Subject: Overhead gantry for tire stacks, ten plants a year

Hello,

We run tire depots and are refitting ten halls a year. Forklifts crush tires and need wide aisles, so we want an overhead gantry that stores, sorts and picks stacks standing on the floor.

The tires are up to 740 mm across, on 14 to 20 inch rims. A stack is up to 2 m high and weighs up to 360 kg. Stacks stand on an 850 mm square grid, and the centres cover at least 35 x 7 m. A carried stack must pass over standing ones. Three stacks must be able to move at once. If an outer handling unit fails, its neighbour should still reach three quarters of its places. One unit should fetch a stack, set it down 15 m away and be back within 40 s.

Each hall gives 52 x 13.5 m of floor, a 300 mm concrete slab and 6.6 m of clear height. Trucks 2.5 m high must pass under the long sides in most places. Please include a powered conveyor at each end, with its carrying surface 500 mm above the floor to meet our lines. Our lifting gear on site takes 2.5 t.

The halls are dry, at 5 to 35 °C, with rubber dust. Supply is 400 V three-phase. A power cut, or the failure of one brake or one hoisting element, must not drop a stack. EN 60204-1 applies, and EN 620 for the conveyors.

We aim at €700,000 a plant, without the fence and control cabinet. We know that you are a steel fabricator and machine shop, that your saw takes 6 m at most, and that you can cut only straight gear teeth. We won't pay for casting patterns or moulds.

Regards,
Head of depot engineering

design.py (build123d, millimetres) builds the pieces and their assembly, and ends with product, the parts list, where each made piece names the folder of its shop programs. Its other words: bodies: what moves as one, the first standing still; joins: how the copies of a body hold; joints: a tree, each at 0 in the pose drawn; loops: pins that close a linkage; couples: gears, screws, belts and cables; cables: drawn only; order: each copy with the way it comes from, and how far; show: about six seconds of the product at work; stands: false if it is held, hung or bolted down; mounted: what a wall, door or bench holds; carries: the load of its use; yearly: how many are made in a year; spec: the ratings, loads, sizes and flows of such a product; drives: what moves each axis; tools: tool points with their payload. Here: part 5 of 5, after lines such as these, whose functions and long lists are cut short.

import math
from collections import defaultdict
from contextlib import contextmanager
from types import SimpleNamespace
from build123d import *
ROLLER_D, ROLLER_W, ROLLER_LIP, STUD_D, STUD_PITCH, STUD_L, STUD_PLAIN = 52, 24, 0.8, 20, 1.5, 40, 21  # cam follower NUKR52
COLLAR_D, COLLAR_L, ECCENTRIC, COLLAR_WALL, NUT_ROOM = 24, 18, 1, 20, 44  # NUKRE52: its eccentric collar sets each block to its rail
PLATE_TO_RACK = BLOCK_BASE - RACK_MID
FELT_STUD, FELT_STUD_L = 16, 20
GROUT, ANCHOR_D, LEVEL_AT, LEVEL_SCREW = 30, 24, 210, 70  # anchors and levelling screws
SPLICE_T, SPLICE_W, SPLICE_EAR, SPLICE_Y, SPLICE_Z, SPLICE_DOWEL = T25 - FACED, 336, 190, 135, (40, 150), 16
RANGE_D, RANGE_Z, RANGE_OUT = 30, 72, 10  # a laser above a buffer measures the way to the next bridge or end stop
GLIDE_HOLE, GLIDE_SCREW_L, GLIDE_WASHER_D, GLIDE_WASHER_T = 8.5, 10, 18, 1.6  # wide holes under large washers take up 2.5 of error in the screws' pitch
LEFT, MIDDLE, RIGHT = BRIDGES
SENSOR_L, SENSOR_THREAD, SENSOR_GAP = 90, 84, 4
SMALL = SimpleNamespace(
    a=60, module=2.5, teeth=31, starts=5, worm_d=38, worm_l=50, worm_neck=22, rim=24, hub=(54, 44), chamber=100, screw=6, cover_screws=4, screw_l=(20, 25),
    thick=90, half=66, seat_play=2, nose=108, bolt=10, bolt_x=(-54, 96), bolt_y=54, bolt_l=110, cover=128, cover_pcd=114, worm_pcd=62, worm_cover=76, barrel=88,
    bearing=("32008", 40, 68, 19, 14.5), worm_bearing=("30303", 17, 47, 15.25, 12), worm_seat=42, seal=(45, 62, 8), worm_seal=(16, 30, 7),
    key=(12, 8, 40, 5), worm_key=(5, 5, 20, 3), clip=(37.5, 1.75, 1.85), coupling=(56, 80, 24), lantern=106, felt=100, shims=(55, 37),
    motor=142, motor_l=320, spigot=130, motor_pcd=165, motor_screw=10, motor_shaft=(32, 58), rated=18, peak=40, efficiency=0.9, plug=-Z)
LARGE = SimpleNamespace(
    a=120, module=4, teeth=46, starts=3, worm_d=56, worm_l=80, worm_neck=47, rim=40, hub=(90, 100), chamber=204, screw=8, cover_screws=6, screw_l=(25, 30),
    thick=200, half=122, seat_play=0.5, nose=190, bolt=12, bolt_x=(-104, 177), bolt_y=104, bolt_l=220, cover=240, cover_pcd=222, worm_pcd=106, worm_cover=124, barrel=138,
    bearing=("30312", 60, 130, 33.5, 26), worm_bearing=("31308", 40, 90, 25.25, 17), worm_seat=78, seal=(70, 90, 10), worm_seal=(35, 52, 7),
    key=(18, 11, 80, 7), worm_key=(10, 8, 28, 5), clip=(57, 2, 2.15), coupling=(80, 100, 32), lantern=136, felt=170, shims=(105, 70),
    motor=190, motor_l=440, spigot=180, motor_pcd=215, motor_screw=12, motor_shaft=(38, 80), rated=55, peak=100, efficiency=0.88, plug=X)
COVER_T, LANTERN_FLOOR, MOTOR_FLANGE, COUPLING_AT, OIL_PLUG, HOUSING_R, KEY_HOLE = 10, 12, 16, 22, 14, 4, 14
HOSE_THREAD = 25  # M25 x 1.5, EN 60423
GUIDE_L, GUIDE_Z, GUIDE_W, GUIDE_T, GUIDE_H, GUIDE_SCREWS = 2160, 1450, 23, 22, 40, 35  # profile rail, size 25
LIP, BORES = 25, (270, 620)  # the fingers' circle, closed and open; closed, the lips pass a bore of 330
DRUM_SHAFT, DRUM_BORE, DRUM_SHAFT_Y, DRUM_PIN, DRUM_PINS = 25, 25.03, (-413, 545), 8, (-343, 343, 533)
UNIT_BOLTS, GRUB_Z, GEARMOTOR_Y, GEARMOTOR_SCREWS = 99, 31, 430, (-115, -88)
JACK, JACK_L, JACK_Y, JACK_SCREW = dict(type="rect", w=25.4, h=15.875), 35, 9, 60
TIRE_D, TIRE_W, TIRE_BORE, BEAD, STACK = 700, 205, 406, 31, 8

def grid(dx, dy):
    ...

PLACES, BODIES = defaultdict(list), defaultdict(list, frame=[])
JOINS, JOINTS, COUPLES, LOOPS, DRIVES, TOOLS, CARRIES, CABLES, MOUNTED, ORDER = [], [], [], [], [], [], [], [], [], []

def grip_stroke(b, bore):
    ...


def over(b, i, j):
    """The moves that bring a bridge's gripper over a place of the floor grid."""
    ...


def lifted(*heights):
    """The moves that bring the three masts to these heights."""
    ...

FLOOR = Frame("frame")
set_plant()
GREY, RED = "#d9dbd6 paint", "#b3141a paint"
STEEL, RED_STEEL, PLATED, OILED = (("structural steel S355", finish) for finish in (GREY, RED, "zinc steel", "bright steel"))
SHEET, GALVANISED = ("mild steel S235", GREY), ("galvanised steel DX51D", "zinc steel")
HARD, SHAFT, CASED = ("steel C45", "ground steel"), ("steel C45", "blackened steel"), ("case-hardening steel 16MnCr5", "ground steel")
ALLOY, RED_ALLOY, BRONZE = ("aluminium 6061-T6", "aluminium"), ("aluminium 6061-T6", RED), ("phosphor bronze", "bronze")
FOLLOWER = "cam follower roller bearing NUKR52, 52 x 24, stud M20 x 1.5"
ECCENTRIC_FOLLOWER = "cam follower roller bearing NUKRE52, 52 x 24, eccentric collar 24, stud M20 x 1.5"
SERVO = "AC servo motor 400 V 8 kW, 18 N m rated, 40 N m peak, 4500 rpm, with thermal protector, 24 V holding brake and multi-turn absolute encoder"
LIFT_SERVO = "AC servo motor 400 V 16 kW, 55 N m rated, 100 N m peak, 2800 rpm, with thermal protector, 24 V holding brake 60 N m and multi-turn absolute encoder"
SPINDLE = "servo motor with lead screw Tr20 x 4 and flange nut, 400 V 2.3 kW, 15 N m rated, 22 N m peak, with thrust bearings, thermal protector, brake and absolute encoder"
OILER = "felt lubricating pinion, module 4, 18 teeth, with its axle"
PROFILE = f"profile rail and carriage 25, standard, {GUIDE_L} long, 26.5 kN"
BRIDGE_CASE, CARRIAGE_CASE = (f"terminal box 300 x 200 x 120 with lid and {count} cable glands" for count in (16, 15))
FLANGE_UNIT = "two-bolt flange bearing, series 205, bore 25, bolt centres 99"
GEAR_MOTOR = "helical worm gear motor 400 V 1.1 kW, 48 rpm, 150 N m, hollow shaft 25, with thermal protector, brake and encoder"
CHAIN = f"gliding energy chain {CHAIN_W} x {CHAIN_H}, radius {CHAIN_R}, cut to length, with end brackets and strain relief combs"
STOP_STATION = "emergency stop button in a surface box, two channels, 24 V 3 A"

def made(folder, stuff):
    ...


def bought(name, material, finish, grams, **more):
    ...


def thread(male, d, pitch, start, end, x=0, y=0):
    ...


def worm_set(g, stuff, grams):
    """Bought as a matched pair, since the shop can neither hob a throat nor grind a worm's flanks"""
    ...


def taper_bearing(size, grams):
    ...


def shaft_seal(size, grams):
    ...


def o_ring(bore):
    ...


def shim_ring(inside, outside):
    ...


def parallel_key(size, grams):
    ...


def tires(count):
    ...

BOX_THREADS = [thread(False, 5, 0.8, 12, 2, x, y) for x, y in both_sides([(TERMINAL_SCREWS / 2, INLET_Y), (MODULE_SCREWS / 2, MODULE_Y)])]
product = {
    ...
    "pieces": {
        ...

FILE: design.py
        "Mast tube": made("mast_tube", STEEL),
        "Mast web": made("mast_web", STEEL),
        "Idler shelf": made("idler_shelf", STEEL),
        "Mast seat": made("mast_seat", STEEL),
        "Guide seat": made("guide_seat", STEEL),
        "Mast rail": made("mast_rail", HARD),
        "Lift rack": made("lift_rack", HARD),
        "Mast stop": made("mast_stop", STEEL),
        "Rack stop": made("rack_stop", STEEL),
        "Slide stop": made("slide_stop", STEEL),
        "Idler bracket": made("idler_bracket", STEEL),
        "Idler": made("idler", ALLOY),
        "Idler axle": made("idler_axle", SHAFT),
        "Slide plate": made("slide_plate", STEEL),
        "Slide pad": made("slide_pad", STEEL),
        "Slide anchor": made("slide_anchor", STEEL),
        "Jib": made("jib", STEEL),
        "Left jib": made("left_jib", STEEL),
        "Gripper pad": made("gripper_pad", STEEL),
        "Stem flange": made("stem_flange", STEEL),
        "Stem": made("stem", STEEL),
        "Stem end": made("stem_end", STEEL),
        "Guide bush": made("guide_bush", BRONZE),
        "Fork": made("fork", STEEL),
        "Finger": made("finger", STEEL),
        "Finger lip": made("finger_lip", STEEL),
        "Lip wedge": made("lip_wedge", STEEL),
        "Link": made("link", ALLOY),
        "Pull tube": made("pull_tube", OILED),
        "Pull flange": made("pull_flange", OILED),
        "Pull end": made("pull_end", OILED),
        "Nose": made("nose", STEEL),
        "Conveyor side": made("conveyor_side", STEEL),
        "Drum cheek": made("drum_cheek", STEEL),
        "Jack lug": made("jack_lug", STEEL),
        "Conveyor leg": made("conveyor_leg", STEEL),
        "Conveyor tie": made("conveyor_tie", STEEL),
        "Leg plate": made("leg_plate", STEEL),
        "Slider bed": made("slider_bed", SHEET),
        "Nip guard": made("nip_guard", STEEL),
        "Side guide": made("side_guide", STEEL),
        "Guide post": made("guide_post", STEEL),
        "Drum shell": made("drum_shell", PLATED),
        "Drum disc": made("drum_disc", PLATED),
        "Drum shaft": made("drum_shaft", SHAFT),
        "Tail shaft": made("tail_shaft", SHAFT),
        "Near rib": made("near_rib", RED_STEEL),
        "Far rib": made("far_rib", RED_STEEL),
        "Stem gusset": made("stem_gusset", STEEL),
        "Cap screw M5x12": {"bought": "ISO4762 M5x12"},
        "Cap screw M5x16": {"bought": "ISO4762 M5x16"},
        "Cap screw M5x20": {"bought": "ISO4762 M5x20"},
        "Cap screw M6x8": {"bought": "ISO4762 M6x8"},
        "Cap screw M6x12": {"bought": "ISO4762 M6x12"},
        "Cap screw M6x16": {"bought": "ISO4762 M6x16"},
        "Cap screw M6x20": {"bought": "ISO4762 M6x20"},
        "Cap screw M6x25": {"bought": "ISO4762 M6x25"},
        "Cap screw M8x16": {"bought": "ISO4762 M8x16"},
        "Cap screw M8x25": {"bought": "ISO4762 M8x25"},
        "Cap screw M8x30": {"bought": "ISO4762 M8x30"},
        "Cap screw M10x30": {"bought": "ISO4762 M10x30"},
        "Cap screw M10x40": {"bought": "ISO4762 M10x40"},
        "Cap screw M10x50": {"bought": "ISO4762 M10x50"},
        "Cap screw M10x70": {"bought": "ISO4762 M10x70"},
        "Cap screw M10x75": {"bought": "ISO4762 M10x75"},
        "Cap screw M10x110": {"bought": "ISO4762 M10x110"},
        "Cap screw M12x30": {"bought": "ISO4762 M12x30"},
        "Cap screw M12x35": {"bought": "ISO4762 M12x35"},
        "Cap screw M12x220": {"bought": "ISO4762 M12x220"},
        "Cap screw M16x45": {"bought": "ISO4762 M16x45"},
        "Cap screw M16x100": {"bought": "ISO4762 M16x100"},
        "Cap screw M16x150": {"bought": "ISO4762 M16x150"},
        "Rail screw": {"bought": "ISO4762 M10x30"},
        "Glide screw": bought(f"socket cap screw M6 x {GLIDE_SCREW_L} with captive large washer, ISO 10644", "steel", "zinc steel", 8, threads=[thread(True, 6, 1, 0, GLIDE_WASHER_T - GLIDE_SCREW_L)]),
        "Bolt M16x35": {"bought": "ISO4017 M16x35", "finish": "zinc steel"},
        "Bolt M20x40": {"bought": "ISO4017 M20x40", "finish": "zinc steel"},
        "Bolt M20x50": {"bought": "ISO4017 M20x50", "finish": "zinc steel"},
        "Levelling screw": {"bought": f"ISO4017 M20x{LEVEL_SCREW}", "finish": "zinc steel"},
        "Lock nut M6": {"bought": "ISO7040 M6", "finish": "zinc steel"},
        "Lock nut M10": {"bought": "ISO7040 M10", "finish": "zinc steel"},
        "Roller nut": {"bought": "ISO4032 M20x1.5", "finish": "zinc steel"},
        "Set screw": {"bought": "ISO4026 M6x6"},
        "Jack screw": {"bought": f"ISO4026 M10x{JACK_SCREW}"},
        "Belt jack screw": {"bought": "ISO4026 M10x30"},
        "Dowel": {"bought": "ISO2338 10x30"},
        "Splice dowel": {"bought": f"ISO2338 {SPLICE_DOWEL}x40"},
        "Spring pin": bought("spring pin ISO8752 8 x 40", "spring steel", "blackened steel", 9),
        "Floor anchor": bought("bonded floor anchor M24 x 300 with nut and washer", "steel", "zinc steel", 480),
        "Leg anchor": bought("bonded floor anchor M12 x 110 with nut and washer", "steel", "zinc steel", 50),
        "Grout bed": bought("non-shrink epoxy grout, 25 kg", "concrete", GREY, 25000),
        "Brace grout bed": bought("non-shrink epoxy grout, 7 kg", "concrete", GREY, 7000),
        "Tension rod": bought("tension rod M20 with fork ends and turnbuckle", "steel", GREY, 11500),
        "Brace pin": bought("clevis pin 20 x 49 with circlip groove", "steel", "zinc steel", 140),
        "Link pin": bought("hardened clevis pin 12 x 58 with circlip groove", "hardened steel", "zinc steel", 59),
        "Circlip 12": bought("shaft circlip DIN 471 12 x 1", "spring steel", "blackened steel", 0.6),
        "Circlip 20": bought("shaft circlip DIN 471 20 x 1.2", "spring steel", "blackened steel", 1.6),
        "Circlip 40": bought("shaft circlip DIN 471 40 x 1.75", "spring steel", "blackened steel", 7, flexible=True),
        "Circlip 60": bought("shaft circlip DIN 471 60 x 2", "spring steel", "blackened steel", 15, flexible=True),
        "Link bush": bought("sintered bronze bush 12 x 16 x 40", "sintered bronze", "bronze", 24),
        "Buffer": bought("cellular polyurethane buffer 80 x 80 on a steel plate, stud M12", "polyurethane", "black rubber", 400, threads=[thread(True, 12, 1.75, 0, -18)]),
        "Lift buffer": bought("hydraulic safety shock absorber 45, stroke 30, 1900 J, stud M20", "steel", "blackened steel", 1200, threads=[thread(True, 20, 2.5, 0, -22)]),
        "Track roller": bought(FOLLOWER, "bearing steel 100Cr6", "ground steel", 460, threads=[thread(True, STUD_D, STUD_PITCH, -STUD_PLAIN - 2, -STUD_L)]),
        "Eccentric roller": bought(ECCENTRIC_FOLLOWER, "bearing steel 100Cr6", "ground steel", 470, threads=[thread(True, STUD_D, STUD_PITCH, -COLLAR_L, -STUD_L)]),
        "Rail wiper": bought("wiper with oiled felt for a 20 mm flat rail", "PA6", "black plastic", 55),
        "Rail brake": bought("spring-applied rail brake 25 kN for a 20 mm flat rail, 24 V 60 W", "steel", "blackened steel", 9000),
        "Worm": worm_set(SMALL, CASED, 750),
        "Worm wheel": worm_set(SMALL, BRONZE, 1100),
        "Output bearing cup": taper_bearing(SMALL.bearing, 89),
        "Output bearing cone": taper_bearing(SMALL.bearing, 181),
        "Worm bearing cup": taper_bearing(SMALL.worm_bearing, 50),
        "Worm bearing cone": taper_bearing(SMALL.worm_bearing, 85),
        "Output seal": shaft_seal(SMALL.seal, 18),
        "Input seal": shaft_seal(SMALL.worm_seal, 5),
        "Cover ring": o_ring(SMALL.chamber),
        "Worm ring": o_ring(SMALL.worm_bearing[2]),
        "Output shim": shim_ring(SMALL.shims[0], SMALL.bearing[2]),
        "Worm shim": shim_ring(SMALL.shims[1], SMALL.worm_bearing[2]),
        "Wheel key": parallel_key(SMALL.key, 28),
        "Worm key": parallel_key(SMALL.worm_key, 4),
        "Coupling": bought("bellows coupling 60 N m with clamp hubs, bores 16 and 32", "aluminium", "aluminium", 450),
        "Servo motor": bought(SERVO, "aluminium", "black paint", 16500),
        "Servo rotor": bought(SERVO, "steel", "ground steel", 5000),
        "Lift worm": worm_set(LARGE, CASED, 3600),
        "Lift worm wheel": worm_set(LARGE, BRONZE, 10700),
        "Lift output bearing cup": taper_bearing(LARGE.bearing, 700),
        "Lift output bearing cone": taper_bearing(LARGE.bearing, 1260),
        "Lift worm bearing cup": taper_bearing(LARGE.worm_bearing, 290),
        "Lift worm bearing cone": taper_bearing(LARGE.worm_bearing, 430),
        "Lift output seal": shaft_seal(LARGE.seal, 40),
        "Lift input seal": shaft_seal(LARGE.worm_seal, 14),
        "Lift cover ring": o_ring(LARGE.chamber),
        "Lift worm ring": o_ring(LARGE.worm_bearing[2]),
        "Lift output shim": shim_ring(LARGE.shims[0], LARGE.bearing[2]),
        "Lift worm shim": shim_ring(LARGE.shims[1], LARGE.worm_bearing[2]),
        "Lift wheel key": parallel_key(LARGE.key, 118),
        "Lift worm key": parallel_key(LARGE.worm_key, 16),
        "Lift coupling": bought("bellows coupling 150 N m with clamp hubs, bores 35 and 38", "aluminium", "aluminium", 1100),
        "Lift servo motor": bought(LIFT_SERVO, "aluminium", "black paint", 39000),
        "Lift servo rotor": bought(LIFT_SERVO, "steel", "ground steel", 13000),
        "Oil plug": bought("oil filler plug M14 x 1.5 with captive FKM seal, ISO 9974", "steel", "zinc steel", 22, threads=[thread(True, OIL_PLUG, 1.5, 0, -12)]),
        "Breather": bought("gear breather plug M14 x 1.5 with baffle and filter", "brass", "brass", 25, threads=[thread(True, OIL_PLUG, 1.5, 0, -12)]),
        "Felt pinion": bought(OILER, "felt", "#d9c58a plastic", 45),
        "Felt axle": bought(OILER, "steel", "zinc steel", 160, threads=[thread(True, FELT_STUD, 2, PLATE_TO_RACK, PLATE_TO_RACK + FELT_STUD_L), thread(False, 10, 1, PLATE_TO_RACK + FELT_STUD_L, PLATE_TO_RACK + 6)]),
        "Lubricator": bought("gas-driven lubricant cartridge 125 ml, hollow stud M10 x 1", "PA6", "white plastic", 220, threads=[thread(True, 10, 1, 0, -12)]),
        "Limit switch": bought("inductive proximity sensor M18 x 1, 8 mm, 24 V", "brass", "nickel", 90, threads=[thread(True, 18, 1, 0, SENSOR_THREAD)]),
        "Belt switch": bought("plunger position switch M18 x 1, 24 V 3 A", "brass", "nickel", 110, threads=[thread(True, 18, 1, 20, 20 + SENSOR_THREAD)]),
        "Stack sensor": bought("laser distance sensor M18 x 1, 2.5 m, 24 V", "brass", "nickel", 90, threads=[thread(True, 18, 1, 0, SENSOR_THREAD)]),
        "Tire sensor": bought("laser distance sensor M18 x 1, 0.8 m, 24 V", "brass", "nickel", 90, threads=[thread(True, 18, 1, 0, SENSOR_THREAD)]),
        "Range sensor": bought("laser distance sensor M30 x 1.5, 50 m on reflective foil, 24 V", "brass", "nickel", 200, threads=[thread(True, RANGE_D, 1.5, 0, SENSOR_THREAD)]),
        "Sensor nut": bought("thin lock nut M18 x 1", "brass", "nickel", 8, threads=[thread(False, 18, 1, 0, 4)]),
        "Range sensor nut": bought("thin lock nut M30 x 1.5", "brass", "nickel", 17, threads=[thread(False, RANGE_D, 1.5, 0, 5)]),
        "Stop station": bought(STOP_STATION, "polycarbonate", "yellow plastic", 150),
        "Stop button": bought(STOP_STATION, "polycarbonate", "red plastic", 45),
        "Profile rail": bought(PROFILE, "bearing steel", "ground steel", 6930),
        "Profile carriage": bought(PROFILE, "bearing steel", "ground steel", 510, threads=[thread(False, 6, 1, GUIDE_H, GUIDE_H - 9, x, y) for x, y in grid(GUIDE_SCREWS, GUIDE_SCREWS)]),
        "Idler bearing outer": bought("ball bearing 6206-2RS, 30 x 62 x 16", "bearing steel 100Cr6", "ground steel", 95),
        "Idler bearing inner": bought("ball bearing 6206-2RS, 30 x 62 x 16", "bearing steel 100Cr6", "ground steel", 105),
        "Lift belt": bought("open-ended timing belt AT20, 50 wide, steel cords, cut to 5520", "TPU", "white rubber", 2700, flexible=True),
        "Belt clamp": bought("toothed clamp plate for timing belt AT20, 50 wide, 12 teeth", "aluminium", "aluminium", 950),
        "Spindle motor": bought(SPINDLE, "aluminium", "black paint", 9500),
        "Spindle": bought(SPINDLE, "steel", "ground steel", 3500),
        "Spindle nut": bought(SPINDLE, "bronze", "bronze", 390),
        "Grommet": bought("push-in cable bush for a hole of 34", "rubber EPDM", "black rubber", 15),
        "Hose flange": bought("end fitting for corrugated conduit 70, with cord grip and reducer to M25 x 1.5", "PA6", "black plastic", 180, threads=[thread(True, HOSE_THREAD, 1.5, 0, -7)]),
        "Bridge box": bought(BRIDGE_CASE, "steel", "white paint", 2900, threads=BOX_THREADS),
        "Left bridge box": bought(BRIDGE_CASE, "steel", "white paint", 2900, threads=BOX_THREADS),
        "Bridge box lid": bought(BRIDGE_CASE, "steel", "white paint", 1000),
        "Carriage box": bought(CARRIAGE_CASE, "steel", "dark grey paint", 2900, threads=BOX_THREADS),
        "Left carriage box": bought(CARRIAGE_CASE, "steel", "dark grey paint", 2900, threads=BOX_THREADS),
        "Carriage box lid": bought(CARRIAGE_CASE, "steel", "dark grey paint", 1000),
        "Seal washer": bought("bonded seal washer M6, 6.7 x 11 x 1, steel with NBR lip", "steel", "zinc steel", 0.5),
        "Earth lug": bought("crimp cable lug M6 for 6 mm2 earth wire, DIN 46234", "copper", "tin", 2),
        "Terminal rail": bought("terminal blocks on a raised rail, 23 double-deck ways with earth, 800 V 57 A", "PA6", "grey plastic", 900),
        "IO module": bought("remote I/O module, 8 ports, 24 V 4 A", "PA6", "black plastic", 350),
        "Chain fixed end": bought(CHAIN, "PA6", "black plastic", 220),
        "Chain bend": bought(CHAIN, "PA6", "black plastic", 3000),
        "Chain moving end": bought(CHAIN, "PA6", "black plastic", 220),
        "Base connector": bought("heavy-duty modular connector, 690 V 70 A, with signal inserts", "aluminium", "grey paint", 700),
        "Flange unit": bought(FLANGE_UNIT, "cast iron", "dark grey paint", 480),
        "Flange unit insert": bought(FLANGE_UNIT, "bearing steel 100Cr6", "ground steel", 190, threads=[{**thread(False, 6, 1, 0, 0), "from": [17.5, 0, GRUB_Z], "to": [DRUM_SHAFT / 2, 0, GRUB_Z]}]),
        "Gear motor": bought(GEAR_MOTOR, "aluminium", "dark grey paint", 13000),
        "Gear motor shaft": bought(GEAR_MOTOR, "steel", "ground steel", 1300),
        "Conveyor belt": bought("conveyor belt 690 x 4 with a low-friction fabric back and two K6 guide ribs, closed in place by a hook fastener", "rubber", "dark grey rubber", 28500, flexible=True),
        "Tire": tires(1),
        "Gripped tires": tires(2),
        "Tire stack": tires(STACK),
    },
    "bodies": dict(BODIES),
    "joins": JOINS,  # welds are MAG fillet and butt welds
    # Every screw on a bridge is set with thread locker. The X and Y buffers take 0.5 m/s, to which the safety controller slows an axis near its ends; the lift's take its full speed.
    # The bridges' ranges overlap, so that one can stand in for another. Their range lasers check the encoders, slow a bridge 3 m before the next, and stop it at its range's ends.
    # Each carriage's range laser checks its encoder likewise, and slows it 2 m before either end.
    "joints": JOINTS,
    "couples": COUPLES,
    "loops": LOOPS,
    "drives": DRIVES,
    "tools": TOOLS,
    # The control cabinet stands apart and is left out; each bridge's cables start at its base connector in the trough.
    # Rails for each bridge: 400 V three-phase, 80 A, from the mains to five servo drivers; 24 V DC, 20 A, from the cabinet's supply for brakes, I/O and sensors.
    # X motors (2): drivers of 16 A, 36 A peak; a 14 mm hybrid cable each (4 x 2.5 mm2, brake pair, encoder pair) by runway chain and bridge box, the far one in the conduit.
    # Y motor: driver of 16 A, 36 A peak; a 14 mm hybrid cable by runway chain, bridge box, bridge chain and carriage box.
    # Lift motor: driver of 30 A, 55 A peak; an 18 mm hybrid cable (4 x 6 mm2, brake pair, encoder pair) by the same way.
    # Grip motor: driver of 5 A, 8 A peak; a 10 mm hybrid cable by the same way, then through the hose arm and the hanging hose.
    # Holding brakes and encoders: each on its driver's brake output and encoder input, in its motor's cable.
    # Rail brake: safe 24 V output, 2.5 A, of the carriage's I/O module. Limit and belt switches, range and stack lasers: inputs of the I/O modules; 5 mm cables.
    # I/O modules: 24 V and field bus in the 12 mm cable of both chains. An open belt switch stops the lift and sets both its brakes.
    # Conveyors, by a floor duct: motor, brake and encoder on an inverter of 400 V, 3 A, 12 mm cable; tire lasers on 24 V inputs of the cabinet, 5 mm cables.
    # The two-channel stop buttons on the cabinet and on each conveyor go to the safety controller: braked stop, then torque off and all brakes set. The grip screw locks itself.
    # Protection: an 80 A fuse switch for each bridge, a breaker for each driver, conveyor and 24 V output, all in the cabinet; each motor's thermal protector trips its driver.
    # Earth: a core in every power cable; each runway, conveyor, bridge, carriage and jib has a lead to a screw of its own.
    # The fence round the plant belongs to the hall and is left out; its door locks go to the safety controller.
    "cables": CABLES,
    "order": ORDER,
    "show": [
        {"move": {**lifted(900, 900, 900), "grip 2": grip_stroke(MIDDLE, BORES[0]), "grip 3": grip_stroke(RIGHT, BORES[0])}, "seconds": 1.7},
        {"move": {**over(LEFT, 3, 1), **over(MIDDLE, 17, 1), **over(RIGHT, 27, 1), "conveyor 1": 360, "conveyor 2": 360}, "seconds": 2.1},
        {"move": lifted(0, -2, -2), "seconds": 1.5},
        {"move": {"grip 1": grip_stroke(LEFT, BORES[0]), "grip 2": grip_stroke(MIDDLE, LEFT.bore), "grip 3": grip_stroke(RIGHT, LEFT.bore)}, "seconds": 0.7},
    ],
    "carries": CARRIES,
    "stands": False,
    "mounted": MOUNTED,
    "spec": {"grams": 25800000, "volts": 400},  # an estimate: 25 t for the gantry and 0.4 t for each conveyor
}
